Subject: Tote delivery robots for our assembly plants

We run parts stores for assembly plants, and a dozen people spend their shifts walking totes to the lines. We want a self-driving tote delivery robot that makes these runs among people, with no wires or tape in the floor. We would take 60 a year.

It carries Euro containers, 600 x 400 mm and 280 mm high, two side by side, sometimes with another stacked on top. The load is 150 kg in all and at most 75 kg on either place; either place may be empty. People load it by hand, so the surface should be no higher than 600 mm, and a tote set down 8 mm off should still find its place.

It must turn round in a 1.3 m aisle and stay under 1.3 m high, so that people see over it. Our mezzanine lift takes 350 kg, robot and load together. We need 1.4 m/s on the flat and ramps of 3%. The concrete is old: expect dips of 8 mm and ridges of 12 mm across the path. The halls are dusty, at 5 to 40 °C.

It should run three hours between charges and then recharge itself at a dock, which you lay out with it. One person must be able to push a dead robot out of the way. Staff need a screen and controls that they can use standing, and an emergency stop. It will have to pass assessment to ISO 3691-4.

We are aiming at a build cost of 15,000 euros each, with no more than 10,000 euros of tooling for the whole series.

## Design

**What the runs demand**

The lift sets the mass. I aim at 165 kg empty, so 315 kg laden. Setting off at 0.5 m/s² on a 3% ramp takes 315 × (0.5 + 0.29) = 250 N, plus 62 N of rolling resistance at 2%: 312 N. The other hard cases are an emergency stop, a worn floor and a push on the controls.

**Decisions**

1. **Totes side by side, on a round plan.** End to end, two totes make 1,200 x 400, whose corners sweep 1,265 mm before any bumper is added; with one, the 1.3 m aisle is lost. Side by side, their rounded corners lie within 500 mm of the middle, so a bumper 1,016 mm across covers them.

2. **Two driven wheels on the middle line.** The robot then turns about its own centre. A steered wheel with the fixed axle 250 mm behind the middle would sweep 2 × (508 + 250) = 1,516 mm. The wheels are 200 x 50 polyurethane, 700 mm apart.

3. **Rockers carry the weight.** Six wheels fixed to a rigid frame would hang the drive wheels over a dip. Spring-loaded drive wheels need about 1,600 N of preload to brake 315 kg with 800 N at a friction of 0.5, and the empty robot weighs only 1,620 N. So on each side a rocker links the drive wheel to a rear castor.
   - The pivot lies 100 mm behind the axle. With the castor trailing, the wheel takes 258/358 = 72% of the pivot's load, and grip grows with payload. Laden, the drive wheels carry about 56% of the weight.
   - The side support acts at 0.72 × 350 + 0.28 × 100 = 280 mm from the middle, outside a tote's centre at 208 mm, so one full place doesn't tip the robot.
   - Rubber pads stop the swing at 3° down and 4° up. That follows dips of 10 mm and ridges of 14 mm in either direction of travel.

4. **The reducer doesn't carry the wheel.** A 400 W, 24 V servomotor gives 1.27 N m; through a 20:1 planetary reducer at 94% that is 24 N m rated, against 312 N × 0.1 m / 2 = 16 N m needed. At 3,000 rpm the robot runs at 1.57 m/s. A 25 mm C45 axle takes the wheel's 870 N in two 6205 bearings, 43 mm apart. The wheel stands 71.5 mm outside the outer bearing's centre: 62 N m on 1,534 mm³ is 40 MPa, or 160 MPa with a factor of 2 each for shocks and the seat's notch; C45 endures about 250 MPa. That bearing carries 870 × 114.5 / 43 = 2.3 kN, of 7.8 kN static.

5. **Brakes hold without power.** Each motor has a 2 N m spring-applied brake; together they give 2 × 2 × 20 / 0.1 = 800 N, or 2.5 m/s² laden if the tyres grip. A twist-lock handle on the right rear wall draws both release levers by one Bowden cable, so a dead robot rolls.

6. **Folded and welded aluminium.** A moulded shell would use up the tooling money. The skin is an octagon 850 mm across flats in 3 mm 5052, cut flat and folded by 45°; its flat faces also seat switches and panels. Base and rim are 6 mm, bulkheads and shelves 8 mm; tabs locate the bulkheads in the base. At equal thickness, a steel deck and skin would add about 40 kg, more than the 35 kg left at the lift.

7. **Lead batteries, low down.** Two 12 V, 80 Ah blocks stand on the base plate, one on either side of the axle. Lithium would save mass, but the lift doesn't need it and the cost aim speaks against it. The electrical tray lies above them, narrow in the middle so that each block lifts out past it. The load surface ends up at 510 mm.

8. **A deck that places the totes.** HDPE guides leave 4 mm at the outer sides and the front. The divider is 12 mm high under the totes' rims; its raised ends stop them about 7 mm aft. Bevels at 30° bring a tote home. HDPE grows far more than aluminium, so the divider's front hole is oblong by 5 mm.

9. **Seeing and stopping.** A 180° safety scanner looks out at 184 mm through a slot that runs across the nose and into both front diagonals. At full speed the stop takes 1.57 × 0.24 = 0.38 m of delay and 0.49 m of braking, or about 0.6 m if the tyres slip at a friction of 0.5 (0.7 m down a 3% ramp), so with a margin the field reaches 1.2 m. A rigid hoop carries pressure-sensitive edges all round. A safety controller opens two contactors in series, takes the motors' torque off and drops the brakes, without the computer.

10. **Controls on a mast.** A 64 x 40 x 3 tube at the tail holds the terminal, leaning 20°, a beacon and an upper stop button. A 200 N push 1,000 mm above the floor, 538 mm above the upper screws, gives 108 N m on 6,000 mm³, with the screw holes taken off: 18 MPa. Two ribs and a doubler back the wall there. The same push on the upper stop button puts 20 N m on its bracket: about 155 MPa in a flat 3 mm plate, but 20 MPa with the 25 mm flanges it has. Beside welds, 6061 yields at about 105 MPa, 5052 at 65 MPa.

11. **Dock contacts.** A copper bar on the tail is plus; another under the tail is the return. An ideal diode keeps the tail bar dead away from the dock.

**How each family is made at 60 a year**

- Frame, covers, deck, tray: laser-cut 5052, folded where needed. Pivot bores are reamed in line after welding; a scallop in each wheel arch lets the reamer in.
- Carrier blocks: milled 6061, with both bearings in one through bore. Both faces are tapped alike, so one part serves left and right.
- Axles, pivot pins, pivot and seal sleeves: turned C45; all but the pivot sleeves are ground on their seats. Hubs: turned 7075, keyway broached.
- Bumper hoop: rolled 6063 flat bar.
- Guides, divider, contact blocks: milled HDPE. Mats: cut rubber.
- Bought: motors, reducers, brakes, encoders, wheels, castors, batteries, scanner, controllers, safety edges, terminal.

**Leads**

- Battery leads are 10 mm², with a 60 A fuse and a disconnect in the plus line.
- Motor, brake and encoder leads rise through two grommets in the tray, with slack for the rockers.
- Tote-sensor leads hang in loops, so that the deck, once its antennas are unplugged, lifts 200 mm with these leads still on.
- Mast leads enter behind a folded cover.

**Order of assembly and service**

1. Weld the frame, ream, tap, coat.
2. Fit edges, front castors, return contact, stop pads and pivot sleeves, each with a shim picked to suit the frame.
3. Lower the bench-built drives in, move them outward and pass the pins through.
4. Fit the castor arms, then rear castors and wheels from below.
5. Fit scanner, wired tray, tail controls and covers.
6. Strap the batteries down; fit deck, then mast.

For a battery change, the deck and one strap come off.

**Check against the brief**

- 150 kg: axle worked above; the whole frame and deck to be load-tested.
- Totes: fit met. Bevels catch an error of about 9 mm at the tightest side, for 8 mm asked; sliding home to be tested. A stack doesn't tip in a brake stop, even with the full 800 N on only 165 kg: 548 × 4.85 / 9.81 = 271 mm at most, of 281 mm.
- Load height: met, 510 of 600 mm.
- Turning: met, 1.13 of 1.3 m swept, terminal included.
- Height: met, 1,141 of 1,300 mm.
- Lift: met, 315 of 350 kg, if the robot keeps to 165 kg; to be weighed.
- Speed: met, 1.57 m/s for 1.4 asked. Ramp: met, 16 of 24 N m.
- No wires or tape: the computer steers by scanner, gyro and encoders; to be tested.
- Dips and ridges: met by geometry, 10 and 14 mm, where they cross the whole path. A hole on one side only can lift a front castor, as both front castors are fixed to the frame; whether they need a pivoting beam is to be tested. From rest, a sharp 12 mm ridge asks about 590 N at the front castors, over the 480 N rated, and a friction of 0.54 at the drive wheels; the run-up needed has to be worked out.
- Three hours: about 120 W to roll at full speed and 130 W for the electronics, on half of 1.92 kWh, give 3.8 h; to be tested.
- Recharging at a dock: missed. The robot has its contacts, but the dock itself is still to be laid out. It needs a 40 A charger and two sprung contacts that are live only with a robot in place; their travel and force, the charger's interlock and the way the robot lines up with them have to be worked out.
- Dust and 5 to 40 °C: filtered air and covered wheel wells, but the scanner's slot, the axles' slots, the castor arms' openings and the vent under the deck stay open; to be tested.
- Pushing by one person: to be tested, as the reducers' drag is unknown.
- Standing controls: met by the terminal, about 1 m up. Emergency stop: met, with one button 900 mm up beside the holster and one on the tail.
- ISO 3691-4: missed while the holster stands behind the bumper, and deck and tail outside a flattened edge; the rest is to be assessed.
- Cost: not costed; quotes must come in before release. Tooling: no moulds, only jigs and cutters, to be quoted too. Cut and folded sheet, lead batteries, springless rockers, shared left and right parts and bought drives serve it.

**Trade-offs, and what must change**

- The terminal's holster stands 54 mm behind the bumper, where no edge protects it. It must come 54 + 40 = 94 mm forward with the mast's head, inside even a flattened edge, which leaves 125 − 94 − 7 = 24 mm behind totes that sit aft; the beacon, now only 63 mm behind the totes' place, must move to one side of the holster. That takes a cranked mast: its joints under the 200 N push, the leads' way through it, room to lift the deck and a place for the upper stop button clear of the totes and inside a flattened edge have to be worked out.
- The scanner doesn't see the rear, so the controller holds backing to 0.05 m/s. At 0.3 m/s, with the same 0.24 s of delay, a stop while backing would take 72 + 18 = 90 mm, more than the 40 mm edges have, of which the rail fills 8. At 0.05 m/s it takes 12 + 1 = 13 mm, but docking is slower; whether the edges absorb that is to be tested. Turning on the spot is held to 0.3 m/s, as the bumper is round.
- Laden, the nose lifts above an estimated 2.1 m/s². Drive control stays at 0.5, but a brake stop while backing can unload the nose briefly: for 0.02 s from 0.05 m/s, too short to tip the robot.
- People must stoop to the stop button on the tail, 435 mm above the floor. So a second one, wired in series, stands 900 mm up beside the holster, which would hide it on the mast itself. Its head reaches 489 mm from the middle, 19 mm inside the bumper. A stop while backing takes 13 mm of that, but an edge flattened onto its rail, at 508 − 32 = 476 mm, would leave the head 13 mm out, so it must come forward with the holster. The tail's button stands as far out, the cord's socket reaches 505 mm, the deck 500 mm and the contact ledge 481 mm; only 3 mm are left for those 13 mm at the cord's socket, and 9 mm at the deck's rear corners. The totes' own corners reach 498 mm, so the deck can't shrink enough: the hoop must go about 30 mm outward, to be worked out with the holster's place.

The model that follows doesn't have three changes yet: the dock, the holster's new place and an edge that covers deck and tail even when flattened. I won't release the robot until all are in.

design.py (build123d, millimetres) builds the pieces and their assembly, and ends with product, the parts list, where each made piece names the folder of its shop programs. Its other words: bodies: what moves as one, the first standing still; joins: how the copies of a body hold; joints: a tree, each at 0 in the pose drawn; stops: copies that meet at the end of a range; couples: gears, screws, belts and cables; rolls: how it runs on the floor; cables: drawn only; order: each copy with the way it comes from, and how far; show: about six seconds of the product at work; along: threaded on before the wire is fixed; carries: the load of its use; yearly: how many are made in a year; spec: the ratings, loads, sizes and flows of such a product; drives: what moves each axis; tools: tool points with their payload. Part 1 of 4:

FILE: design.py
"""A laser-guided tote carrier. The nose points to -y, its left side is +x, the origin lies on the floor under the drive axle."""

import math
from functools import cache

from build123d import *


# Sheet and plate
THIN, SHEET, PLATE, HEAVY = 2, 3, 6, 8
THIN_R, SHEET_R = 2, 4  # inside bend radii
CORNER, SHEET_CORNER = THIN + THIN_R, SHEET + SHEET_R
TAB_PLAY = 0.2
PITCH = {3: 0.5, 4: 0.7, 5: 0.8, 6: 1, 8: 1.25, 10: 1.5}
CORE = {3: 2.5, 4: 3.3, 5: 4.2, 6: 5, 8: 6.8, 10: 8.5}
CLEAR = {3: 3.4, 4: 4.5, 5: 5.5, 6: 6.6, 8: 9, 10: 11}
CLINCH_HOLE = {4: 5.4, 5: 6.4}
LEAD_IN = 0.5

# Octagonal body. A facet is named by the way it faces; on it, u runs to the right and the second size is the height
HALF = 850 / 2
INNER = HALF - SHEET
LEFT, REAR_LEFT, REAR, REAR_RIGHT, RIGHT, FRONT_RIGHT, FRONT, FRONT_LEFT = range(0, 360, 45)
SKIRT_Z, WALL_TOP = 45, 480
SLOT_Z, SLOT_H = 184, 32
SEAM_U, REAR_SEAM_X, COVER_GAP = 55, -32, 0.8
TAIL_U, TAIL_SLOPE = 45, 25  # the skirt rises from here to clear the rear castors
WINDOW, WINDOW_Z = (48, 22), 295
COVER_SCREW_U, COVER_SCREW_Z = 40, (253, 420)
STRIP_W, STRIP_L = 48, 210
ARCH_W, ARCH_TOP = 220, 196
REAMER_WAY = 32  # a scallop in each arch, behind the wheel cover, lets drill and reamer in to the rocker's pivot
WHEEL_COVER_W, WHEEL_COVER_Z, WHEEL_COVER_R = 264, (42, 208), 38
WHEEL_COVER_SCREWS = [(-121, 115), (121, 115)]
CLIP_Y, CLIP_U, CLIP_Z, CLIP_DROP, CLIP_BORE = -65, 10, 413, 22, 10
EDGE_LEAD_U, EDGE_LEAD_Z = 97, 152
COAX_Y, COAX_Z, COAX_PLUG_DROP, COAX_PLUG_L = 40, 455, 8, 14
FAN, FAN_PITCH, FAN_BORE, FAN_T, FAN_AT = 80, 71.5, 76, 25, (-90, 300)  # blows filtered air in through the right rear wall
VENT_L = 200  # the air, and any gas from the batteries, leaves at the top by a gap of 42 cm2 in the deck's seal

# Frame inside the walls
BASE_TOP = SKIRT_Z + PLATE
CROSS_Y, CROSS_HALF = 220, 368
CROSS_TAB_X, CROSS_TAB_W = 200, 60
CROSS_WINDOWS = [(x, z, 230, h) for x in (-175, 175) for z, h in ((390, 120), (225, 130))]  # x, z, width, height
WELL_X, WELL_TOP, WELL_SLOT, WELL_TAB_Y, WELL_TAB_W = 308, 300, 44, 160, 40
GUARD_HALF, GUARD_TOP = 131, 218
SLOT_COVER, SLOT_COVER_Z, SLOT_COVER_SCREWS = (100, 148), 224, [(y, z) for y in (-36, 36) for z in (-56, 56)]
RIM_W = 44
BOSS_D, BOSS_SPIGOT, BOSS_THREAD = 22, 14, 12
DECK_SCREWS = [(0, 398)] + [(s * x, y) for x, y in ((150, -398), (398, 150), (398, -150)) for s in (1, -1)]
STOP_L, STOP_H, STOP_TAB_W = 50, 22, 26
SOUNDER_Z, SOUNDER_T = 390, 25

# Bumper
BUMPER_R, BUMPER_Z, EDGE_H, EDGE_GAP = 508, 154, 26, 0.1
HOOP_R, HOOP_T, HOOP_H, HOOP_HOLE = 459.5, 8, 30, 14
EDGE_JOINT = 45 - math.degrees(math.atan2(EDGE_LEAD_U, HALF))  # the edges meet where their leads go in
FRONT_ARC, REAR_ARC = 180 + 2 * EDGE_JOINT, 90 - EDGE_JOINT
RAIL_H, RAIL_D, RAIL_T, RAIL_MOUTH, RAIL_SHORT, FOOT_T, FOOT_PLAY = 20, 8, 1.5, 12, 1, 2.5, 0.2  # the edges' C rail ends a degree short of their leads
RAIL_SCREWS = {FRONT_ARC: range(-114, 115, 19), REAR_ARC: (-24, 0, 24)}  # degrees from the middle of each arc

# Deck
LOAD_Z, MAT_T = 510, 3
DECK_TOP = LOAD_Z - MAT_T
DECK_Z = DECK_TOP - PLATE
DECK_R, DECK_TAIL, MAT_MARGIN, MAT_FRONT = 500, 432, 3, -302
MAT_NOTCH = (-169, 215)
TREAD, TREAD_PITCH = (22, 5, 0.25), 28
SEAL_W, SEAL_SQUEEZE = 12, 8
GUIDE_H, GUIDE_BEVEL, GUIDE_R, GUIDE_EDGE_R, BEVEL_LEAN = 43, 14, 4, 3, 30  # the bevel leads the tote in
GUIDE_BORE, GUIDE_BORE_DEEP, GUIDE_WASHER = 14, 9.5, 1.6
SIDE_GUIDE_X, SIDE_GUIDE_W, SIDE_GUIDE_Y, SIDE_GUIDE_CUT = 412, 63, (-128, 196), 40
SIDE_GUIDE_BOLTS = [(43, -88), (43, 107)]
FRONT_GUIDE_AT, FRONT_GUIDE = (237, -327), (218, 46)
FRONT_GUIDE_BOLTS = [(-80, -3), (80, -3)]
DIVIDER_W, DIVIDER_L, DIVIDER_H, DIVIDER_LOW, DIVIDER_BAY = 44, 710, 20, 12, 610
DIVIDER_BEVEL, DIVIDER_BEVEL_L, DIVIDER_END_BEVEL = 11, 584, 7.5  # a tote set down 11 inboard or 10 aft slides home
DIVIDER_SCREWS = [(0, -335), (0, 335)]
DIVIDER_FLOAT = 5  # the front hole is oblong and its screw only snug, so the plastic grows and shrinks along the deck
TAG, TAG_PITCH, TAG_THREAD = (54, 26, 4), 40, 10
BOX_Y, BOX_W, BOX_D, BOX_H, BOX_FOOT = -418, 204, 80, 72, 18
BOX_SCREWS = [(x, y) for x in (-113, 113) for y in (-28, 28)]
EYE_X, EYE_Z, EYE_LEAD_Y, EYE_HOLE, EYE_SOCKET, EYE_PLUG_L = 60, 40, -396, 20, 22, 28
ANTENNA_X, ANTENNA_D, ANTENNA_L = 479, 18, 138
MOUNT_FLANGE, MOUNT_BOSS = (32, 98, 9), (18, 70)
MOUNT_SCREWS = [(-9, -42), (-9, 42)]

# Totes: Euro containers 600 x 400
TOTE_W, TOTE_L, TOTE_H, TOTE_X, TOTE_NEST, TOTE_RIB, TOTE_T = 400, 600, 280, 208, 12, 15, 3
TOTE_BANDS = (222, 257)

# Mast and terminal
MAST_W, MAST_D, MAST_Z, MAST_TOP = 64, 40, 357, 1077
MAST_SCREWS = [(x, z) for x in (-23, 23) for z in (385, 462)]
MAST_SLEEVE_D = 10
MAST_LEAD_Z, BEACON_LEAD_Z, BEACON_LEAD_HOLE = 305, 1040, 12
LEAN, MITRE_Z, HOLSTER_DROP = 20, 1023, 19
BEACON_Y, BEACON_PLATE_Y, BEACON_PLATE_T = 392, (363, 446), 4
BEACON_Z = MAST_TOP + BEACON_PLATE_T
HOLSTER_W, HOLSTER_L, HOLSTER_D, HOLSTER_LIP, HOLSTER_TONGUE = 154, 102, 60, 21, 76
GUSSET_X, GUSSET_Z = 26.5, (-12, -104)  # below the mitre
TERMINAL, TERMINAL_FACE = (140, 170, 53), (104, 4)
CORD_X, CORD_Z, CORD_OUT, CORD_OUTLET, CORD_SLOT = -20, 888, 30, 37, 30
VEE_Z, VEE_H, VEE_NOSE, VEE_D, VEE_HALF = 305, 94, 40, 52, 97
VEE_SCREWS = [(x, z) for x in (-88, 88) for z in (-37, 37)]

# Charging contacts and controls on the tail
CARRIER_W, CARRIER_Z, CARRIER_H, CARRIER_T, LEDGE_D, LEDGE_H, LEDGE_R = 244, 170, 78, 18, 43, 14, 10
CARRIER_SCREWS = [(x, z) for x in (-100, 100) for z in (25, 62)]
CARRIER_THREAD = 10.5
BAR, BAR_Z, BAR_SCREWS, BAR_NUT_HOLE = (144, 22, 8), 36, [(-50, 0), (0, 0), (50, 0)], 20
SIGN, SIGN_Z, SIGN_SCREWS, SIGN_THREAD = (144, 24, 1.5), 62, [(-64, 0), (64, 0)], 8
RETURN_BAR_Y, CHAIN_Y = 310, 395
RETURN_BLOCK, RETURN_BLOCK_SCREWS = (156, 44, CARRIER_T), [(u, v) for u in (-25, 25) for v in (-12, 12)]
BAR_SLEEVE_D, BAR_SLEEVE_L, BAR_SLEEVE_HOLE = 12, 30, 12.5
LUG_W, LUG_T, LUG_L, LUG_D = 12, 2, 22, 7
DISCONNECT_AT, DISCONNECT_HOLE = (-120, 425), 59
STOP_AT, PANEL_HOLE = (130, 435), 22.3  # IEC 60947-5-1 panel hole
UPPER_STOP_AT, STOP_BRACKET, STOP_LEAD_AT = (130, 900), (200, 84, 25), (15, 970)  # on the mast, in the plane of the rear wall
STOP_BRACKET_U, STOP_BUTTONS = (STOP_BRACKET[0] - MAST_W) / 2, [STOP_AT, UPPER_STOP_AT]
LEGEND, LEGEND_RISE = (48, 56, 1), 4
SWITCH_SCREWS = [(u, z) for u in (-28, 28) for z in (-28, 28)]
LAMP_AT = (-135, 458)
PANEL_AT, PANEL, PANEL_WINDOW = (97, 413), (104, 124), (76, 100)
PANEL_SCREWS = [(u, z) for u in (-45, 45) for z in (-55, 55)]
JOYSTICK_AT, RESET_AT, SMALL_HOLE = (-18, 37), (20, 37), 16.2
INSTRUMENTS = {"VGA socket": ((-19, 7), (19, 10), 25), "Ethernet socket": ((20, 8), (17, 15), 27), "Hour meter": ((0, -32), (37, 24), 45)}  # place, cut-out, screw pitch

# Drive, measured outward from the middle
WHEEL_D, WHEEL_W, TRACK, RATIO = 200, 50, 700, 20
AXLE_Z = WHEEL_D / 2
RIM_D, RIM_T, RIM_BORE, WEB_T, WHEEL_PCD = 160, 5, 80, 8, 105
WHEEL_BOLTS = [(WHEEL_PCD / 2 * math.cos(math.radians(a)), WHEEL_PCD / 2 * math.sin(math.radians(a))) for a in range(30, 360, 60)]
HUB_D, HUB_L, HUB_FLANGE, HUB_BOSS, HUB_PROUD = 130, 38, 14, 50, 3
WHEEL_X = (TRACK - WHEEL_W) / 2 - HUB_PROUD
BLOCK_X, BLOCK_L, BLOCK_Y, BLOCK_Z = 222, 70, (-62, 190), (-37, 43)
BEARING_D, BEARING_OD, BEARING_W, PILOT_L, PILOT_BORE = 25, 52, 15, 6, 44  # 6205-2RS
SEAT_D, END_FLOAT = BEARING_D + 0.015, 0.2  # m5 for the turning inner rings; the outer rings are never nipped
BEARING_X = (BLOCK_X + PILOT_L, BLOCK_X + BLOCK_L - PILOT_L - BEARING_W)
AXLE_X, AXLE_END, STUB_D, COLLAR_D, SLIP = 200, WHEEL_X + HUB_L - 1, 20, 32, 0.03
STUB_KEY, HUB_KEY = (6, 6, 20, 3.5, 212), (8, 7, 32, 4, 340)  # DIN 6885 A: width, height, length, depth in the shaft, place
HUB_KEYWAY = 15.8
END_THREAD, WASHER_D, WASHER_T = 22, 40, 5
SEAL_D, SEAL_OD, SEAL_T, SEAL_PRESS = 30, 47, 7, 0.2
CAP_D, CAP_T, CAP_THREAD = 72, 10, 12
CAP_SCREWS = [(a, b) for a in (-22, 22) for b in (-22, 22)]
REDUCER_L, MOTOR_L, BRAKE_L, ENCODER_L, MOTOR_D, MOTOR_FLANGE, FLANGE_T = 82, 76, 32, 18, 76, 80, 10
REDUCER_SCREWS, REDUCER_THREAD = [(a, b) for a in (-50, 50) for b in (-27, 27)], 12
MOTOR_SCREWS = [(45 * math.cos(math.radians(a)), 45 * math.sin(math.radians(a))) for a in (45, 135, 225, 315)]
BRAKE_SCREWS = [(33 * math.cos(math.radians(a)), 33 * math.sin(math.radians(a))) for a in (90, 210, 330)]
ENCODER_SCREWS = [(-26, 0), (26, 0)]
TAIL_D, TAIL_FLAT, SET_SCREW_L = 10, 4, 3  # the motor's rear shaft
BRAKE_SET_Z, ENCODER_SET_Z = -10, -4.5
MOTOR_X = BLOCK_X - REDUCER_L
BRAKE_X = MOTOR_X - MOTOR_L
ENCODER_X = BRAKE_X - BRAKE_L
MOTOR_NM, MOTOR_RPM, GEAR_YIELD = 1.27, 3000, 0.94

# Hand release of the brakes: a Bowden cable draws both levers toward each other
LEVER_Z, LEVER_R, LEVER_T, LEVER_SWING = -10, 100, 5, 7
RELEASE_AT, RELEASE_DEEP, RELEASE_TRAVEL = (0, 240), 60, 24

# Suspension. On each side a rocker shares the load between the drive wheel and the rear castor, so the grip grows with the payload:
# the drive wheels carry 59% of the weight empty and 56% laden, and the body is borne 280 from its middle, outside the totes' centres
PIVOT_Y, PIVOT_Z = 100, 85  # laden, the nose stays down up to 2.1 m/s2; the controller allows 0.5
DROOP, BUMP = 3, 4  # degrees: all six wheels stay down over a hollow of 11, a ridge of 15, a sill of 20 or a break of 7% in the floor
PIN_D, PIN_PLAY, PIN_SEAT, PIN_HEAD, PIN_HEAD_T, PIN_FLOAT = 20, 0.04, 25, 50, 5, 0.2
PIN_SCREWS = [(-19, 0), (19, 0)]
BUSH_OD, BUSH_FLANGE, BUSH_L, BUSH_T, BUSH_PRESS = 23, 30, 21.5, 1.5, 0.05
PIVOT_SLEEVE_D, PIVOT_SLEEVE_PRESS = 32, 0.04
SHIM_BORE, SHIM_D, SHIM_T = 25.1, 35, 1.5  # DIN 988; the thickness is picked to suit the welded frame, and sets the rocker's end play
CHEEK_X, CHEEK_Y, CHEEK_TOP = 210, 68, 113
ARM_T, ARM_Y, ARM_KNEE, ARM_END, ARM_ROOM = 15, 70, (236, 245), (108, 90), 6
ARM_BOLTS, ARM_THREAD = [(x, y) for x in (17, BLOCK_L - 17) for y in (90, 170)], 22
STOP_PAD = (60, 40, 6)

# Castors
CASTOR_D, CASTOR_W, CASTOR_H, CASTOR_TRAIL, CASTOR_HUB, CASTOR_RACE = 100, 32, 128, 38, 44, 64
CASTOR_PLATE, CASTOR_BOLTS = (100, 85, 3), [(x, y) for x in (-40, 40) for y in (-30, 30)]
CASTORS = {"front left": (140, -320), "front right": (-140, -320), "rear left": (100, 320), "rear right": (-100, 320)}
SHELF_TOP = CASTOR_H + HEAVY

# Batteries, scanner and electrical tray
BATTERY, POLE_X, POLE_Y = (260, 168, 211), 95, 55
BATTERY_Y, BATTERY_PLAY = CROSS_Y - BATTERY[1] / 2, 1.5
HANDLE_Y, HANDLE_L, HANDLE_H, HANDLE_D = 50, 130, 32, 8
PAD_T, PAD_GAP, STRAP_PADS = 10, 7.2, [(-98, 0), (98, 0)]  # foam, squeezed 28%
STRAP_W, STRAP_HALF, STRAP_FOOT, STRAP_SCREW_X = 40, 135, 35, 158
STRAP_Z = BASE_TOP + BATTERY[2] + PAD_GAP
SCANNER_Y, SCANNER_W, SCANNER_H, SCANNER_Z, SCANNER_BACK = -300, 155, 185, 144, 66
SCANNER_SCREWS = [(44, 25), (44, 110)]  # behind the mirror's axis, above the underside
CRADLE_W, CRADLE_H, CRADLE_SCREWS = 44, 135, [(-40, 0), (40, 0)]
CRADLE_Y = SCANNER_Y + SCANNER_SCREWS[0][0]
TRAY, TRAY_APOTHEM, TRAY_TOP = (730, 390), 370, WELL_TOP + PLATE
TRAY_WAIST = (280, 96)  # the batteries lift out past it
TRAY_SCREW_Y, TRAY_THREAD = 180, 11
SPINE, SPINE_Y, SPINE_SCREW_X, SPINE_UNIT_H = (290, 170), 14, (-120, -40, 40, 120), 120
STUD_H, PORT_H, EAR, EAR_T = 44, 18, 12, 3
UNITS = {  # width, depth, height; sockets on the front
    "Amplifier": ((110, 90, 46), [(x, PORT_H) for x in (-44, -26, 0, 26, 44)] + [(26, 36), (44, 36)]),  # plus, minus, motor, encoder, command, logic supply, torque off
    "Computer": ((200, 130, 60), [(x, z) for z in (PORT_H, 42) for x in range(-75, 76, 30)]),
    "Wireless bridge": ((100, 70, 30), [(x, PORT_H) for x in (-30, 0, 30)]),
    "Converter": ((64, 44, 30), [(x, PORT_H) for x in (-18, 0, 18)]),
    "Gyro": ((32, 32, 26), [(0, PORT_H)]),
    "Safety controller": ((120, 60, 60), []),  # its terminals are on top
}
TRAY_UNITS = {"Computer": [(-240, 83, 90)], "Gyro": [(0, -19, 90)], "Safety controller": [(-212, -113, 90)]}  # x, y, turn
SAFETY_PORTS = dict(zip(("scanner", "left edge", "left brake", "right brake", "left amplifier", "right amplifier", "contactor 1", "contactor 2",
                         "front edge", "right edge", "supply", "release", "reset", "stop 1", "stop 2", "computer"), [(x, y) for y in (-17, 17) for x in range(-49, 50, 14)]))
SPINE_UNITS = {"Amplifier": [(70, FRONT), (-70, FRONT)], "Wireless bridge": [(-68, REAR)], "Converter": [(68, REAR)]}  # x, face
POWER_PARTS = {  # length; places on the tray; studs
    "Fuse": (96, [(270, -128)], (-30, 30)),
    "Bus bar": (100, [(270, 15), (195, 120)], (-36, -12, 12, 36)),
    "Contactor": (64, [(195, -6), (270, 135)], (-15, 15)),
    "Precharge resistor": (50, [(238, -6)], (-15, 15)),
    "Charge diode": (64, [(338, -83)], (-15, 15)),
    "Control fuse": (50, [(326, 18)], (-15, 15)),
}
DRIVE_GROMMETS = [(70, -12), (-70, -12)]
BOARD, BOARD_AT, BOARD_LIFT = (130, 100, 1.6), (-305, -100, 90), 10
BOARD_SCREWS = [(x, y) for x in (-60, 60) for y in (-45, 45)] + [(-8, -27), (-8, 27)]
BOARD_PLUGS = dict(zip(("supply", "converter", "safety", "computer", "left logic", "right logic"), [(x, -41) for x in (45, 25, 5, -14, -31, -45)]))
BOARD_PLUGS |= dict(zip(("hour meter", "beacon", "fan", "lamp", "sounder", "battery", "tote A", "tote B"), [(x, 41) for x in (48, 36, 24, 12, 0, -15, -32, -46)]))


# Features that many pieces share

def facet(way):
    """The outside of a facet, with its origin on the floor."""
    out = Vector(1, 0, 0).rotate(Axis.Z, way)
    return Plane(out * HALF, x_dir=(-out.Y, out.X, 0), z_dir=out)


def moved(spots, by):
    return [(u + by[0], v + by[1]) for u, v in spots]


def octagon(apothem, radius):
    with BuildSketch() as outline:
        RegularPolygon(apothem, 8, major_radius=False, rotation=22.5)
        fillet(outline.vertices(), radius)
    return outline.sketch


def pad(plane, corners, height, mode=Mode.ADD):
    """Extrudes a polygon from a plane."""
    with BuildSketch(plane) as outline:
        Polygon(*corners, align=None)
    extrude(outline.sketch, amount=height, dir=plane.z_dir, mode=mode)


def slab(plane, spots, size, height, radius=0, mode=Mode.ADD):
    """Extrudes a rectangle at each spot of a plane."""
    with BuildSketch(plane) as outline:
        with Locations(*spots):
            RectangleRounded(*size[:2], radius) if radius else Rectangle(*size[:2])
    extrude(outline.sketch, amount=height, mode=mode)


def boss(plane, spots, d, height, mode=Mode.ADD):
    """Extrudes a circle at each spot of a plane."""
    with BuildSketch(plane) as outline:
        with Locations(*spots):
            Circle(d / 2)
    extrude(outline.sketch, amount=height, mode=mode)


def drill(plane, spots, d, depth):
    boss(plane, spots, d, -depth, Mode.SUBTRACT)


def tap(plane, spots, m, depth):
    """A blind thread; the core hole goes three pitches further."""
    drill(plane, spots, m, depth)
    drill(plane, spots, CORE[m], depth + 3 * PITCH[m])


def countersink(plane, spots, d, hole):
    with Locations(*[plane.location * Pos(u, v, 0) for u, v in spots]):
        Cone(hole / 2, d / 2, (d - hole) / 2, align=(Align.CENTER, Align.CENTER, Align.MAX), mode=Mode.SUBTRACT)


def spin(profile, mode=Mode.ADD):
    """Revolves (diameter, z) corners about z."""
    with BuildSketch(Plane.XZ) as section:
        Polygon(*[(d / 2, z) for d, z in profile], align=None)
    revolve(section.sketch, Axis.Z, mode=mode)


def ring(bore, d, z0, z1, mode=Mode.ADD):
    spin([(bore, z0), (d, z0), (d, z1), (bore, z1)], mode)


def leaf(edge, width, length, t):
    """A flat flange that runs on from a sheet's edge; gives its far edge. An edge is a plane on the sheet's underside, x along it and y outward."""
    slab(edge, [(0, length / 2)], (width, length), t)
    return Plane(edge.location * Pos(0, length, 0))


def fold(edge, width, angle, t, radius):
    """A bend that runs on from a sheet's edge, upward for a positive angle; gives its far edge."""
    centre = t + radius if angle > 0 else -radius
    with BuildSketch(Plane(edge.origin, x_dir=edge.x_dir, z_dir=-edge.y_dir)) as section:
        Rectangle(width, t, align=(Align.CENTER, Align.MIN))
    revolve(section.sketch, Axis(edge.from_local_coords((0, 0, centre)), edge.x_dir * math.copysign(1, angle)), abs(angle))
    return Plane(edge.location * Pos(0, 0, centre) * Rot(angle, 0, 0) * Pos(0, 0, -centre))


def edge_of(turn, reach):
    """The edge of a flat base that lies `reach` from the origin, toward +y turned by `turn`."""
    return Plane(Rot(0, 0, turn) * Pos(0, reach, 0))


O = [(0, 0)]
TOP = Plane.XY.offset
UNDER = Plane((0, 0, 0), x_dir=(1, 0, 0), z_dir=(0, 0, -1))
HOLSTER_PLANE = Plane(Pos(0, HALF + MAST_D, MITRE_Z) * Rot(0, 0, 180) * Rot(90 - LEAN, 0, 0) * Pos(0, -HOLSTER_DROP, 0))
SEAMS = [(FRONT_LEFT, 1), (FRONT_RIGHT, -1)]
CLIPS = [(LEFT, CLIP_Y), (RIGHT, -CLIP_Y), (REAR_LEFT, CLIP_U), (REAR_RIGHT, -CLIP_U)]
WALL_GROMMETS = [(REAR_LEFT, -EDGE_LEAD_U, EDGE_LEAD_Z), (REAR_RIGHT, EDGE_LEAD_U, EDGE_LEAD_Z), (REAR, 0, MAST_LEAD_Z)]
COAX_GROMMETS = [(LEFT, COAX_Y, COAX_Z), (RIGHT, -COAX_Y, COAX_Z)]
FAN_SCREWS = [(a * FAN_PITCH / 2, b * FAN_PITCH / 2) for a in (-1, 1) for b in (-1, 1)]


# The skin, and the four pieces that are cut from it

@cache
def skin():
    tail = (CASTOR_H - SKIRT_Z) / math.tan(math.radians(TAIL_SLOPE)) - TAIL_U
    with BuildPart() as body:
        with BuildSketch(TOP(SKIRT_Z)):
            add(octagon(HALF, SHEET_R + SHEET))
            add(octagon(INNER, SHEET_R), mode=Mode.SUBTRACT)
        extrude(amount=WALL_TOP - SKIRT_Z)
        for way, s in ((REAR_LEFT, 1), (REAR_RIGHT, -1)):
            pad(facet(way), [(-s * TAIL_U, SKIRT_Z), (s * tail, CASTOR_H), (s * HALF, CASTOR_H), (s * HALF, SKIRT_Z)], -40, Mode.SUBTRACT)
        slab(facet(REAR), [(0, CASTOR_H / 2)], (HALF * 0.9, CASTOR_H), -40, mode=Mode.SUBTRACT)
        for way, s in SEAMS:
            drill(facet(way), [(s * SEAM_U, SLOT_Z)], SLOT_H, SHEET)
            drill(facet(way), [(s * COVER_SCREW_U, z) for z in COVER_SCREW_Z], CLEAR[5], SHEET)
        slab(facet(FRONT), [(0, WINDOW_Z)], WINDOW, -SHEET, 3, Mode.SUBTRACT)
        for way, s in ((LEFT, 1), (RIGHT, -1)):
            slab(facet(way), O, (ARCH_W, 2 * ARCH_TOP), -SHEET, 25, Mode.SUBTRACT)
            drill(facet(way), [(s * PIVOT_Y, PIVOT_Z)], REAMER_WAY, SHEET)
            drill(facet(way), WHEEL_COVER_SCREWS, CLINCH_HOLE[5], SHEET)
        for way, u in CLIPS:
            drill(facet(way), [(u, CLIP_Z)], CLEAR[8], SHEET)
        for d, places in ((20, WALL_GROMMETS), (12, COAX_GROMMETS)):
            for way, u, z in places:
                drill(facet(way), [(u, z)], d, SHEET)
        slab(facet(REAR_LEFT), [PANEL_AT], PANEL_WINDOW, -SHEET, 4, Mode.SUBTRACT)
        drill(facet(REAR_LEFT), moved(PANEL_SCREWS, PANEL_AT), CLINCH_HOLE[4], SHEET)
        drill(facet(REAR_RIGHT), [LAMP_AT], PANEL_HOLE, SHEET)
        drill(facet(REAR_RIGHT), [RELEASE_AT], SMALL_HOLE, SHEET)
        drill(facet(REAR_RIGHT), [FAN_AT], FAN_BORE, SHEET)
        drill(facet(REAR_RIGHT), moved(FAN_SCREWS, FAN_AT), CLEAR[4], SHEET)
        drill(facet(REAR), [DISCONNECT_AT], DISCONNECT_HOLE, SHEET)
        drill(facet(REAR), [STOP_AT], PANEL_HOLE, SHEET)
        drill(facet(REAR), moved(SWITCH_SCREWS, DISCONNECT_AT) + moved(SWITCH_SCREWS, STOP_AT) + moved(CARRIER_SCREWS, (0, CARRIER_Z)), CLEAR[4], SHEET)
        drill(facet(REAR), MAST_SCREWS, CLEAR[6], SHEET)
        drill(facet(REAR), moved(VEE_SCREWS, (0, VEE_Z)), CLINCH_HOLE[4], SHEET)
        drill(facet(REAR), moved(BAR_SCREWS, (0, CARRIER_Z + BAR_Z)), BAR_NUT_HOLE, SHEET)
    return body.part


def seam(way, u):
    """Two points in plan, inside and outside the wall, on a seam."""
    return [tuple(facet(way).from_local_coords((u, 0, out)))[:2] for out in (-50, 200)]


def side_wall(way, s):
    with BuildPart() as wall:
        add(skin())
        pad(Plane.XY, [(REAR_SEAM_X, 2 * HALF), (REAR_SEAM_X, 0), *seam(way, s * SEAM_U), (s * 2 * HALF, 0), (s * 2 * HALF, 2 * HALF)], WALL_TOP, Mode.INTERSECT)
    return wall.part


def nose(u, z0, z1):
    with BuildPart() as sheet:
        add(skin())
        pad(TOP(z0), [*seam(FRONT_LEFT, u), (0, -2 * HALF), *seam(FRONT_RIGHT, -u)[::-1]], z1 - z0, Mode.INTERSECT)
    return sheet.part


def make_left_wall():
    return side_wall(*SEAMS[0])


def make_right_wall():
    return side_wall(*SEAMS[1])


def make_front_skirt():
    return nose(SEAM_U, SKIRT_Z, SLOT_Z - SLOT_H / 2)


def make_front_cover():
    """Its lower edge is the top of the laser slot; the window shows the scanner's display."""
    return nose(SEAM_U - COVER_GAP, SLOT_Z + SLOT_H / 2, WALL_TOP)


def make_wheel_cover():
    low, high = WHEEL_COVER_Z
    with BuildPart() as cover:
        with BuildSketch() as outline:
            with Locations((0, (low + high) / 2)):
                Rectangle(WHEEL_COVER_W, high - low)
            fillet(outline.vertices().group_by(Axis.Y)[-1], WHEEL_COVER_R)
            fillet(outline.vertices().group_by(Axis.Y)[0], 2)
        extrude(amount=SHEET)
        drill(TOP(SHEET), WHEEL_COVER_SCREWS, CLEAR[5], SHEET)
    return cover.part


# The welded frame

STRAP_SCREWS = [(x, y) for y in (-BATTERY_Y, BATTERY_Y) for x in (-STRAP_SCREW_X, STRAP_SCREW_X)]
STOP_X, STOP_Y = [size / 2 + BATTERY_PLAY + PLATE / 2 for size in BATTERY[:2]]
BATTERY_STOPS = [Rot(0, 0, end) * Pos(s * x, y - BATTERY_Y, 0) * Rot(0, 0, s * turn) for end in (0, 180) for x, y, turn in ((70, STOP_Y, 0), (STOP_X, -STOP_L, -90)) for s in (1, -1)]
EYE_LEADS = [(x, EYE_LEAD_Y) for x in (-EYE_X, EYE_X)]
PIVOT = [(PIVOT_Y, PIVOT_Z)]
ROCKER_X = BLOCK_X + BLOCK_L / 2
STRIP_SCREWS = [(0, z - sum(COVER_SCREW_Z) / 2) for z in COVER_SCREW_Z]
STRIP_SHIFT = SEAM_U - COVER_SCREW_U


def make_base_plate():
    with BuildPart() as plate:
        with BuildSketch():
            add(octagon(INNER, SHEET_R))
            Rectangle(2 * HALF, 2 * (CROSS_Y + HEAVY), mode=Mode.INTERSECT)
            with GridLocations(2 * HALF, 0, 2, 1):  # wheel wells
                RectangleRounded(2 * (HALF - WHEEL_X + 2), ARCH_W, 10, mode=Mode.SUBTRACT)
            with GridLocations(2 * CROSS_TAB_X, 2 * (CROSS_Y + HEAVY), 2, 2):
                Rectangle(CROSS_TAB_W + TAB_PLAY, 2 * HEAVY, mode=Mode.SUBTRACT)
            with GridLocations(2 * WELL_X + HEAVY, 2 * WELL_TAB_Y, 2, 2):
                Rectangle(HEAVY + TAB_PLAY, WELL_TAB_W + TAB_PLAY, mode=Mode.SUBTRACT)
            with Locations(*[(s * (CHEEK_X + HEAVY / 2), WELL_TAB_Y) for s in (1, -1)]):
                Rectangle(HEAVY + TAB_PLAY, WELL_TAB_W + TAB_PLAY, mode=Mode.SUBTRACT)
            with Locations(*BATTERY_STOPS):
                Rectangle(STOP_TAB_W + TAB_PLAY, PLATE + TAB_PLAY, mode=Mode.SUBTRACT)
        extrude(amount=PLATE)
    return plate.part


def make_cross_bulkhead():
    """Its crown rises through the rim and carries the middle of the deck."""
    with BuildPart() as plate:
        with BuildSketch():
            with Locations((0, BASE_TOP)):
                Rectangle(2 * CROSS_HALF, WALL_TOP - PLATE - BASE_TOP, align=(Align.CENTER, Align.MIN))
                Rectangle(2 * (WELL_X - HEAVY), DECK_Z - BASE_TOP, align=(Align.CENTER, Align.MIN))
                with GridLocations(2 * CROSS_TAB_X, 0, 2, 1):
                    Rectangle(CROSS_TAB_W, 2 * PLATE)
            for x, z, w, h in CROSS_WINDOWS:
                with Locations((x, z)):
                    RectangleRounded(w, h, 20, mode=Mode.SUBTRACT)
            with Locations((-CROSS_HALF, SHELF_TOP + 24), (CROSS_HALF, SHELF_TOP + 24)):  # ways for the bumper leads
                RectangleRounded(70, 44, 8, mode=Mode.SUBTRACT)
            with Locations((-ROCKER_X, CHEEK_TOP), (ROCKER_X, CHEEK_TOP)):  # ways for the castor arms
                RectangleRounded(BLOCK_L + 2 * ARM_ROOM, 80, ARM_ROOM, align=(Align.CENTER, Align.MIN), mode=Mode.SUBTRACT)
        extrude(amount=HEAVY)
        drill(TOP(HEAVY), [(0, SOUNDER_Z)], FAN_BORE, HEAVY)
        drill(TOP(HEAVY), moved(FAN_SCREWS, (0, SOUNDER_Z)), 4, HEAVY)
    return plate.part


WELL_CROWN = Plane((0, WELL_TOP, HEAVY / 2), x_dir=(1, 0, 0), z_dir=(0, 1, 0))
WELL_CROWN_SCREWS = [(-TRAY_SCREW_Y, 0), (TRAY_SCREW_Y, 0)]


def make_wheel_bulkhead():
    """The drive's axle comes down the open slot, which its cover then closes; the sleeve for the rocker's pin sits in 25 H7."""
    with BuildPart() as plate:
        with BuildSketch():
            with Locations((0, BASE_TOP)):
                Rectangle(2 * CROSS_Y, WELL_TOP - BASE_TOP, align=(Align.CENTER, Align.MIN))
                with GridLocations(2 * WELL_TAB_Y, 0, 2, 1):
                    Rectangle(WELL_TAB_W, 2 * PLATE)
            with Locations((0, WELL_TOP)):
                SlotCenterToCenter(2 * (WELL_TOP - AXLE_Z), WELL_SLOT, rotation=90, mode=Mode.SUBTRACT)
        extrude(amount=HEAVY)
        drill(TOP(HEAVY), PIVOT, PIN_SEAT, HEAVY)
        drill(TOP(HEAVY), moved(SLOT_COVER_SCREWS, (0, SLOT_COVER_Z)), 6, HEAVY)
        tap(WELL_CROWN, WELL_CROWN_SCREWS, 4, TRAY_THREAD)
    return plate.part


def make_slot_cover():
    with BuildPart() as cover:
        slab(Plane.XY, O, SLOT_COVER, SHEET, 5)
        drill(TOP(SHEET), SLOT_COVER_SCREWS, CLEAR[6], SHEET)
    return cover.part


def make_pivot_cheek():
    """Bears the inner end of the rocker's pin; its hole is reamed in line with the wheel bulkhead's after welding."""
    with BuildPart() as cheek:
        with BuildSketch() as outline:
            with Locations((CHEEK_Y, BASE_TOP)):
                Rectangle(CROSS_Y - CHEEK_Y, CHEEK_TOP - BASE_TOP, align=Align.MIN)
            fillet(outline.vertices().group_by(Axis.X)[0].sort_by(Axis.Y)[-1], 20)
            with Locations((WELL_TAB_Y, BASE_TOP)):
                Rectangle(WELL_TAB_W, 2 * PLATE)
        extrude(amount=HEAVY)
        drill(TOP(HEAVY), PIVOT, PIN_SEAT, HEAVY)
        drill(TOP(HEAVY), moved(PIN_SCREWS, PIVOT[0]), 5, HEAVY)
    return cheek.part


GUARD_W = INNER - WELL_X - HEAVY


def make_mudguard():
    """Shuts a wheel well off from the electrics, between bulkhead and wall; the origin lies under its roof."""
    half = GUARD_HALF - SHEET_CORNER
    with BuildPart() as guard:
        slab(Plane.XY, O, (GUARD_W, 2 * half), SHEET)
        for turn in (0, 180):
            leaf(fold(edge_of(turn, half), GUARD_W, -90, SHEET, SHEET_R), GUARD_W, GUARD_TOP - BASE_TOP - SHEET_CORNER, SHEET)
    return guard.part


def shelf_outline(s):
    with BuildSketch() as outline:
        add(octagon(INNER, SHEET_R))
        with Locations((0, s * (CROSS_Y + HEAVY + HALF))):
            Rectangle(2 * HALF, 2 * HALF, mode=Mode.INTERSECT)
    return outline.sketch


def make_front_shelf():
    with BuildPart() as plate:
        extrude(shelf_outline(-1), amount=HEAVY)
        for castor in ("front left", "front right"):
            drill(TOP(HEAVY), moved(CASTOR_BOLTS, CASTORS[castor]), CLEAR[8], HEAVY)
        drill(TOP(HEAVY), moved(CRADLE_SCREWS, (0, CRADLE_Y)), 6, HEAVY)
    return plate.part


def arm_outline(room=0):
    """The left castor arm in plan, or the opening for it."""
    (x, y), (w, l), (inner, outer) = CASTORS["rear left"], ARM_END, ARM_KNEE
    x0, x1, y0, y1 = BLOCK_X, BLOCK_X + BLOCK_L, y - l / 2, y + l / 2
    with BuildSketch() as outline:
        Polygon((x0, ARM_Y), (x1, ARM_Y), (x1, outer), (x1 + outer - y1, y1), (x - w / 2, y1), (x - w / 2, y0), (x0 + inner - y0, y0), (x0, inner), align=None)
        fillet(outline.vertices(), 12)
        if room:
            offset(amount=room)
    return outline.sketch


RETURN_BAR_SCREWS = [(0, RETURN_BAR_Y + u) for u, _ in BAR_SCREWS]
RETURN_SHELF_SCREWS = [(v, RETURN_BAR_Y + u) for u, v in RETURN_BLOCK_SCREWS]


def make_rear_shelf():
    """The castor arms swing in its two openings; the return contact hangs under the tongue between them."""
    opening = arm_outline(ARM_ROOM)
    with BuildPart() as plate:
        with BuildSketch():
            add(shelf_outline(1))
            add([opening, mirror(opening, Plane.YZ, mode=Mode.PRIVATE)], mode=Mode.SUBTRACT)
        extrude(amount=HEAVY)
        drill(TOP(HEAVY), RETURN_BAR_SCREWS, BAR_NUT_HOLE, HEAVY)
        drill(TOP(HEAVY), RETURN_SHELF_SCREWS, CLEAR[4], HEAVY)
        drill(TOP(HEAVY), [(0, CHAIN_Y)], 5, HEAVY)
    return plate.part


def make_top_rim():
    with BuildPart() as rim:
        with BuildSketch():
            add(octagon(INNER, SHEET_R))
            add(octagon(INNER - RIM_W, 20), mode=Mode.SUBTRACT)
        extrude(amount=PLATE)
        drill(TOP(PLATE), DECK_SCREWS, BOSS_SPIGOT + TAB_PLAY, PLATE)
        drill(TOP(PLATE), EYE_LEADS, EYE_HOLE, PLATE)
    return rim.part


BOSS_H = DECK_Z - WALL_TOP
BOSS_PROFILE = [(BOSS_SPIGOT - 2 * LEAD_IN, -PLATE), (BOSS_SPIGOT, LEAD_IN - PLATE), (BOSS_SPIGOT, 0), (BOSS_D, 0), (BOSS_D, BOSS_H)]


def make_deck_boss():
    with BuildPart() as post:
        spin([(CORE[6], -PLATE), *BOSS_PROFILE, (CORE[6], BOSS_H)])
        drill(TOP(BOSS_H), O, 6, BOSS_THREAD)
    return post.part


def make_cover_strip():
    """Welded behind a wall's front edge; the front cover lies on it."""
    with BuildPart() as strip:
        slab(Plane.XY, [(STRIP_SHIFT, 0)], (STRIP_W, STRIP_L), PLATE, 3)
        drill(TOP(PLATE), STRIP_SCREWS, 5, PLATE)
    return strip.part


def make_mast_doubler():
    low, high = MAST_SCREWS[0][1] - 20, WALL_TOP - PLATE
    with BuildPart() as plate:
        slab(Plane.XY, [(0, (low + high) / 2)], (MAST_W, high - low), HEAVY, 3)
        drill(TOP(HEAVY), MAST_SCREWS, 6, HEAVY)
    return plate.part


RIB_H = WALL_TOP - PLATE - SHELF_TOP


def make_mast_rib():
    """Stands behind each side of the mast, from shelf to rim, so that a push on the mast doesn't bend the wall."""
    with BuildPart() as rib:
        slab(Plane.XY, [(INNER - RIM_W / 2, RIB_H / 2)], (RIM_W, RIB_H), PLATE)
    return rib.part


def make_battery_stop():
    with BuildPart() as stop:
        slab(Plane.XY, [(0, STOP_H / 2)], (STOP_L, STOP_H), PLATE)
        slab(Plane.XY, O, (STOP_TAB_W, 2 * PLATE), PLATE)
    return stop.part


HOOP_OUT = HOOP_R + HOOP_T
ARCS = [(FRONT, FRONT_ARC), (REAR - REAR_ARC / 2, REAR_ARC), (REAR + REAR_ARC / 2, REAR_ARC)]  # the middle and the length of each edge


def on_hoop(way):
    return Plane(Rot(0, 0, way) * Pos(HOOP_OUT, 0, 0) * Rot(0, 90, 0))


HOOP_HOLES = [on_hoop(way) for way in (EDGE_JOINT, 180 - EDGE_JOINT)]
HOOP_SCREWS = [on_hoop(middle + way) for middle, arc in ARCS for way in RAIL_SCREWS[arc]]


def make_bumper_hoop():
    with BuildPart() as hoop:
        ring(2 * HOOP_R, 2 * HOOP_OUT, -HOOP_H / 2, HOOP_H / 2)
        for plane in HOOP_HOLES:
            drill(plane, O, HOOP_HOLE, 2 * HOOP_T)
        for plane in HOOP_SCREWS:
            drill(plane, O, 4, 2 * HOOP_T)
    return hoop.part


def band(start, end, height):
    """A rectangle of a section through the bumper, measured outward from the hoop."""
    with BuildSketch() as strip:
        with Locations((HOOP_OUT + start, 0)):
            Rectangle(end - start, height, align=(Align.MIN, Align.CENTER))
    return strip.sketch


def edge_rail(arc):
    with BuildPart() as rail:
        with BuildSketch(Plane.XZ.rotated((0, 0, RAIL_SHORT - arc / 2))):
            add(band(0, RAIL_D, RAIL_H))
            add([band(RAIL_T, RAIL_D - RAIL_T, RAIL_H - 2 * RAIL_T), band(RAIL_T, RAIL_D, RAIL_MOUTH)], mode=Mode.SUBTRACT)
        revolve(axis=Axis.Z, revolution_arc=arc - 2 * RAIL_SHORT)
        for way in RAIL_SCREWS[arc]:
            drill(on_hoop(way).offset(RAIL_T), O, CLEAR[4], 2 * RAIL_T)
    return rail.part


def safety_edge(arc):
    """Its foot hooks behind the rail's lips, and its skirts hide the rail."""
    lip = RAIL_D - RAIL_T
    with BuildPart() as edge:
        with BuildSketch(Plane.XZ.rotated((0, 0, EDGE_GAP - arc / 2))) as section:
            add(band(0, BUMPER_R - HOOP_OUT, EDGE_H))
            fillet(section.vertices().group_by(Axis.X)[-1], EDGE_H / 2 - 0.5)
            add(band(0, RAIL_D, RAIL_H), mode=Mode.SUBTRACT)
            add([band(lip - FOOT_T, lip, RAIL_H - 2 * (RAIL_T + FOOT_PLAY)), band(lip - FOOT_T, RAIL_D, RAIL_MOUTH - 2 * FOOT_PLAY)])
        revolve(axis=Axis.Z, revolution_arc=arc - 2 * EDGE_GAP)
    return edge.part


def make_front_edge():
    return safety_edge(FRONT_ARC)


def make_rear_edge():
    return safety_edge(REAR_ARC)


# Drive and suspension. Round pieces lie along z, which points outward

BLOCK_OUT = Plane((BLOCK_L, 0, 0), x_dir=(0, 1, 0), z_dir=(1, 0, 0))
BLOCK_IN = Plane((0, 0, 0), x_dir=(0, -1, 0), z_dir=(-1, 0, 0))
BLOCK_PIVOT = [(PIVOT_Y, PIVOT_Z - AXLE_Z)]
ARM_SEAT = CASTOR_H - AXLE_Z
BORE_LEAD_IN = 1


def make_carrier_block():
    """The rocker's body. One through bore, 52 H7, takes both bearings, the reducer's pilot and the seal cover; the pivot's bushes sit in 23 H7.
    Both faces are tapped alike, so it serves left and right."""
    (front, back), (low, high) = BLOCK_Y, BLOCK_Z
    with BuildPart() as block:
        pad(Plane.YZ, [(front, low), (back, low), (back, ARM_SEAT), (ARM_Y, ARM_SEAT), (ARM_Y, high), (front, high)], BLOCK_L)
        drill(BLOCK_OUT, O, BEARING_OD, BLOCK_L)
        drill(BLOCK_OUT, BLOCK_PIVOT, BUSH_OD, BLOCK_L)
        chamfer(block.edges().filter_by(GeomType.CIRCLE), BORE_LEAD_IN)
        for face in (BLOCK_OUT, BLOCK_IN):
            tap(face, CAP_SCREWS, 5, CAP_THREAD)
            tap(face, REDUCER_SCREWS, 6, REDUCER_THREAD)
        tap(TOP(ARM_SEAT), ARM_BOLTS, 10, ARM_THREAD)
    return block.part


ARM_HOLES = moved(ARM_BOLTS, (BLOCK_X, 0))
ARM_CASTOR_HOLES = moved(CASTOR_BOLTS, CASTORS["rear left"])


def make_castor_arm():
    """Butts against the block's shoulder and reaches back to the castor; turned over, it serves the right side."""
    with BuildPart() as arm:
        extrude(arm_outline(), amount=ARM_T)
        drill(TOP(ARM_T), ARM_HOLES, CLEAR[10], ARM_T)
        drill(TOP(ARM_T), ARM_CASTOR_HOLES, CLEAR[8], ARM_T)
    return arm.part


def axle_profile(stock=0):
    """(diameter, z) from the reducer's end to the wheel's; `stock` is left on the ground diameters."""
    stub, seat, slip, lead = STUB_D - SLIP + stock, SEAT_D + stock, BEARING_D - SLIP + stock, 1 + stock / 2
    inner, outer, end = BEARING_X[0] - AXLE_X, BEARING_X[1] - AXLE_X, AXLE_END - AXLE_X
    return [(stub - 2 * lead, 0), (stub, lead), (stub, inner - 1), (seat - 2 * lead, inner - 1), (seat, inner - 1 + lead), (seat, inner + BEARING_W), (COLLAR_D, inner + BEARING_W), (COLLAR_D, outer),
            (seat, outer), (seat, outer + BEARING_W), (slip, outer + BEARING_W), (slip, end - lead), (slip - 2 * lead, end)]


def keyway(key, d):
    width, _, length, depth, x = key
    with BuildSketch(Plane((d / 2 - depth, 0, x - AXLE_X), x_dir=(0, 0, 1), z_dir=(1, 0, 0))) as slot:
        SlotOverall(length, width)
    extrude(slot.sketch, amount=2 * depth, mode=Mode.SUBTRACT)


def make_axle():
    length = AXLE_END - AXLE_X
    with BuildPart() as axle:
        spin([(0, 0), *axle_profile(), (0, length)])
        keyway(STUB_KEY, STUB_D)
        keyway(HUB_KEY, BEARING_D)
        tap(TOP(length), O, 10, END_THREAD)
    return axle.part


def parallel_key(key):
    with BuildPart() as bar:
        with BuildSketch():
            SlotOverall(key[2], key[0])
        extrude(amount=key[1])
    return bar.part


SLEEVE_L = WHEEL_X - BEARING_X[1] - BEARING_W


def make_seal_sleeve():
    """Hardened and ground for the seal's lip; it also spaces the hub from the bearing."""
    with BuildPart() as sleeve:
        ring(BEARING_D, SEAL_D, 0, SLEEVE_L)
        chamfer(sleeve.edges().filter_by(GeomType.CIRCLE), LEAD_IN)
    return sleeve.part


CAP_PILOT = PILOT_L - END_FLOAT
CAP_OUTSIDE = [(BEARING_OD - SLIP - 2 * LEAD_IN, -CAP_PILOT), (BEARING_OD - SLIP, LEAD_IN - CAP_PILOT), (BEARING_OD - SLIP, 0), (CAP_D, 0), (CAP_D, CAP_T)]
CAP_INSIDE = [(SEAL_OD + 2 * LEAD_IN, CAP_T), (SEAL_OD, CAP_T - LEAD_IN), (SEAL_OD, CAP_T - SEAL_T - LEAD_IN), (PILOT_BORE - 4, CAP_T - SEAL_T - LEAD_IN), (PILOT_BORE - 4, -CAP_PILOT)]


def make_seal_cover():
    with BuildPart() as cover:
        spin(CAP_OUTSIDE + CAP_INSIDE)
        drill(TOP(CAP_T), CAP_SCREWS, CLEAR[5], CAP_T)
    return cover.part


HUB_PILOT, WEB_TOP = RIM_BORE - 2 * SLIP, HUB_FLANGE + WEB_T
HUB_OUTSIDE = [(HUB_D, 0), (HUB_D, HUB_FLANGE), (HUB_PILOT, HUB_FLANGE), (HUB_PILOT, WEB_TOP - 1), (HUB_PILOT - 2, WEB_TOP), (HUB_BOSS, WEB_TOP), (HUB_BOSS, HUB_L - 1), (HUB_BOSS - 2, HUB_L)]
HUB_INSIDE = [(BEARING_D + 2 * LEAD_IN, HUB_L), (BEARING_D, HUB_L - LEAD_IN), (BEARING_D, LEAD_IN), (BEARING_D + 2 * LEAD_IN, 0)]


def make_wheel_hub():
    """The wheel is centred by the pilot and bolted to the flange."""
    with BuildPart() as hub:
        spin(HUB_OUTSIDE + HUB_INSIDE)
        slab(Plane.XY, [(HUB_KEYWAY / 2, 0)], (HUB_KEYWAY, HUB_KEY[0]), HUB_L, mode=Mode.SUBTRACT)
        drill(TOP(HUB_FLANGE), WHEEL_BOLTS, 8, HUB_FLANGE)
    return hub.part


def make_tyre_rim():
    with BuildPart() as rim:
        ring(RIM_D - 2 * RIM_T, RIM_D, HUB_PROUD, HUB_PROUD + WHEEL_W)
        ring(RIM_BORE, RIM_D, HUB_FLANGE, WEB_TOP)
        drill(TOP(WEB_TOP), WHEEL_BOLTS, CLEAR[8], WEB_T)
    return rim.part


def make_tyre():
    with BuildPart() as tyre:
        ring(RIM_D, WHEEL_D, HUB_PROUD, HUB_PROUD + WHEEL_W)
        fillet(tyre.edges().filter_by(GeomType.CIRCLE).group_by(SortBy.RADIUS)[-1], 6)
    return tyre.part


def washer(bore, d, t):
    with BuildPart() as disc:
        ring(bore, d, 0, t)
    return disc.part


def make_hub_washer():
    return washer(CLEAR[10], WASHER_D, WASHER_T)


def make_stop_pad():
    with BuildPart() as rubber:
        slab(Plane.XY, O, STOP_PAD, STOP_PAD[2], 3)
    return rubber.part


def pad_reach(angle):
    """How far from the pivot a stop pad lies, whose outer edge the block meets at that swing."""
    over_pad, over_sole = PIVOT_Z - BASE_TOP - STOP_PAD[2], PIVOT_Z - AXLE_Z - BLOCK_Z[0]
    return (over_pad * math.cos(math.radians(angle)) - over_sole) / math.sin(math.radians(angle)) - STOP_PAD[1] / 2


def make_inner_ring():
    return washer(BEARING_D, 33.6, BEARING_W)


def make_outer_ring():
    return washer(34.2, BEARING_OD, BEARING_W)


def make_shaft_seal():
    with BuildPart() as seal:
        spin([(SEAL_OD + SEAL_PRESS, 0), (SEAL_OD + SEAL_PRESS, SEAL_T), (SEAL_OD - 4, SEAL_T), (SEAL_OD - 4, 2), (SEAL_D + 4, 2), (SEAL_D + 4, 6.5), (SEAL_D + 3, 6.5), (SEAL_D, 5), (SEAL_D + 3, 0)])
    return seal.part


def make_bush():
    with BuildPart() as bush:
        ring(PIN_D, BUSH_OD + BUSH_PRESS, BUSH_T - BUSH_L, 0)
        ring(PIN_D, BUSH_FLANGE, 0, BUSH_T)
    return bush.part


PIN_SHOULDER, PIN_L = BLOCK_X - BUSH_T - PIN_FLOAT - CHEEK_X, WELL_X + HEAVY - CHEEK_X


def pin_profile(stock=0):
    """(diameter, z) from the tip to the head; `stock` is left on the ground diameters."""
    stem, seat, lead = PIN_D - PIN_PLAY + stock, PIN_SEAT - SLIP + stock, 1 + stock / 2
    return [(stem - 2 * lead, PIN_L), (stem, PIN_L - lead), (stem, PIN_SHOULDER), (seat - lead, PIN_SHOULDER), (seat, PIN_SHOULDER - lead / 2), (seat, 0), (PIN_HEAD, 0), (PIN_HEAD, -PIN_HEAD_T)]


def make_pivot_pin():
    """The stem is 20 f7 for the bushes, and is greased; the shoulder takes the rocker's thrust, and two screws in the head keep it from turning."""
    with BuildPart() as pin:
        spin([(0, PIN_L), *pin_profile(), (0, -PIN_HEAD_T)])
        drill(Plane.XY, PIN_SCREWS, CLEAR[5], PIN_HEAD_T)
    return pin.part


SHIM_X = WELL_X - SHIM_T
PIVOT_SLEEVE_L, SLEEVE_SPIGOT, SLEEVE_SPIGOT_L = SHIM_X - BLOCK_X - BLOCK_L - BUSH_T - PIN_FLOAT, PIN_SEAT + PIVOT_SLEEVE_PRESS, SHIM_T + HEAVY
PIVOT_SLEEVE_OUTSIDE = [(SLEEVE_SPIGOT - 2 * LEAD_IN, SLEEVE_SPIGOT_L), (SLEEVE_SPIGOT, SLEEVE_SPIGOT_L - LEAD_IN), (SLEEVE_SPIGOT, 0), (PIVOT_SLEEVE_D, 0), (PIVOT_SLEEVE_D, -PIVOT_SLEEVE_L)]
PIVOT_SLEEVE_INSIDE = [(PIN_D + 2 * LEAD_IN, -PIVOT_SLEEVE_L), (PIN_D, LEAD_IN - PIVOT_SLEEVE_L), (PIN_D, SLEEVE_SPIGOT_L)]


def make_pivot_sleeve():
    """Pressed into the wheel bulkhead until its collar nips the shim; it bears the pin's tip in 20 H7, and its face takes the rocker's outward thrust."""
    with BuildPart() as sleeve:
        spin(PIVOT_SLEEVE_OUTSIDE + PIVOT_SLEEVE_INSIDE)
    return sleeve.part


def make_pivot_shim():
    with BuildPart() as shim:
        ring(SHIM_BORE, SHIM_D, 0, SHIM_T)
    return shim.part

CLAMP_SCREW = Plane((4, 11.5, -67.5), x_dir=(0, 1, 0), z_dir=(1, 0, 0))


def make_reducer_case():
    with BuildPart() as case:
        slab(Plane.XY, O, (120, MOTOR_D + 1), -FLANGE_T, 8)
        boss(Plane.XY, O, MOTOR_D, -REDUCER_L)
        slab(TOP(-REDUCER_L), O, (MOTOR_FLANGE, MOTOR_FLANGE), FLANGE_T, 6)
        boss(Plane.XY, O, BEARING_OD - SLIP, PILOT_L)
        spin([(0, PILOT_L), (PILOT_BORE, PILOT_L), (PILOT_BORE, 0), (40.1, 0), (40.1, -25.9), (62, -25.9), (62, -48.1), (12.1, -48.1), (12.1, -54.9), (40, -54.9), (40, -78), (50, -78), (50, -REDUCER_L), (0, -REDUCER_L)], Mode.SUBTRACT)
        drill(Plane.XY, REDUCER_SCREWS, CLEAR[6], FLANGE_T)
        drill(TOP(FLANGE_T - REDUCER_L), MOTOR_SCREWS, 5, FLANGE_T)
        boss(CLAMP_SCREW, O, 8, MOTOR_D, Mode.SUBTRACT)  # way to the clamp screw
    return case.part


def make_reducer_output():
    """Planet carrier with the keyed hollow shaft."""
    with BuildPart() as carrier:
        spin([(STUB_D, 2), (40, 2), (40, -26), (60, -26), (60, -48), (12.2, -48), (12.2, -29), (0, -29), (0, -24), (STUB_D, -24)])
        slab(TOP(2), [(6.4, 0)], (12.8, STUB_KEY[0]), -26, mode=Mode.SUBTRACT)
    return carrier.part


def make_reducer_input():
    """Sun shaft with its clamping hub."""
    with BuildPart() as sun:
        spin([(0, -30), (12, -30), (12, -55), (32, -55), (32, -77), (14, -77), (14, -58), (0, -58)])
        slab(TOP(-77), [(0, 12)], (1.5, 12), 19, mode=Mode.SUBTRACT)
        boss(CLAMP_SCREW, O, 7.5, 16, Mode.SUBTRACT)
        drill(CLAMP_SCREW, O, CLEAR[4], 4)
        drill(CLAMP_SCREW, O, 4, 20)
    return sun.part
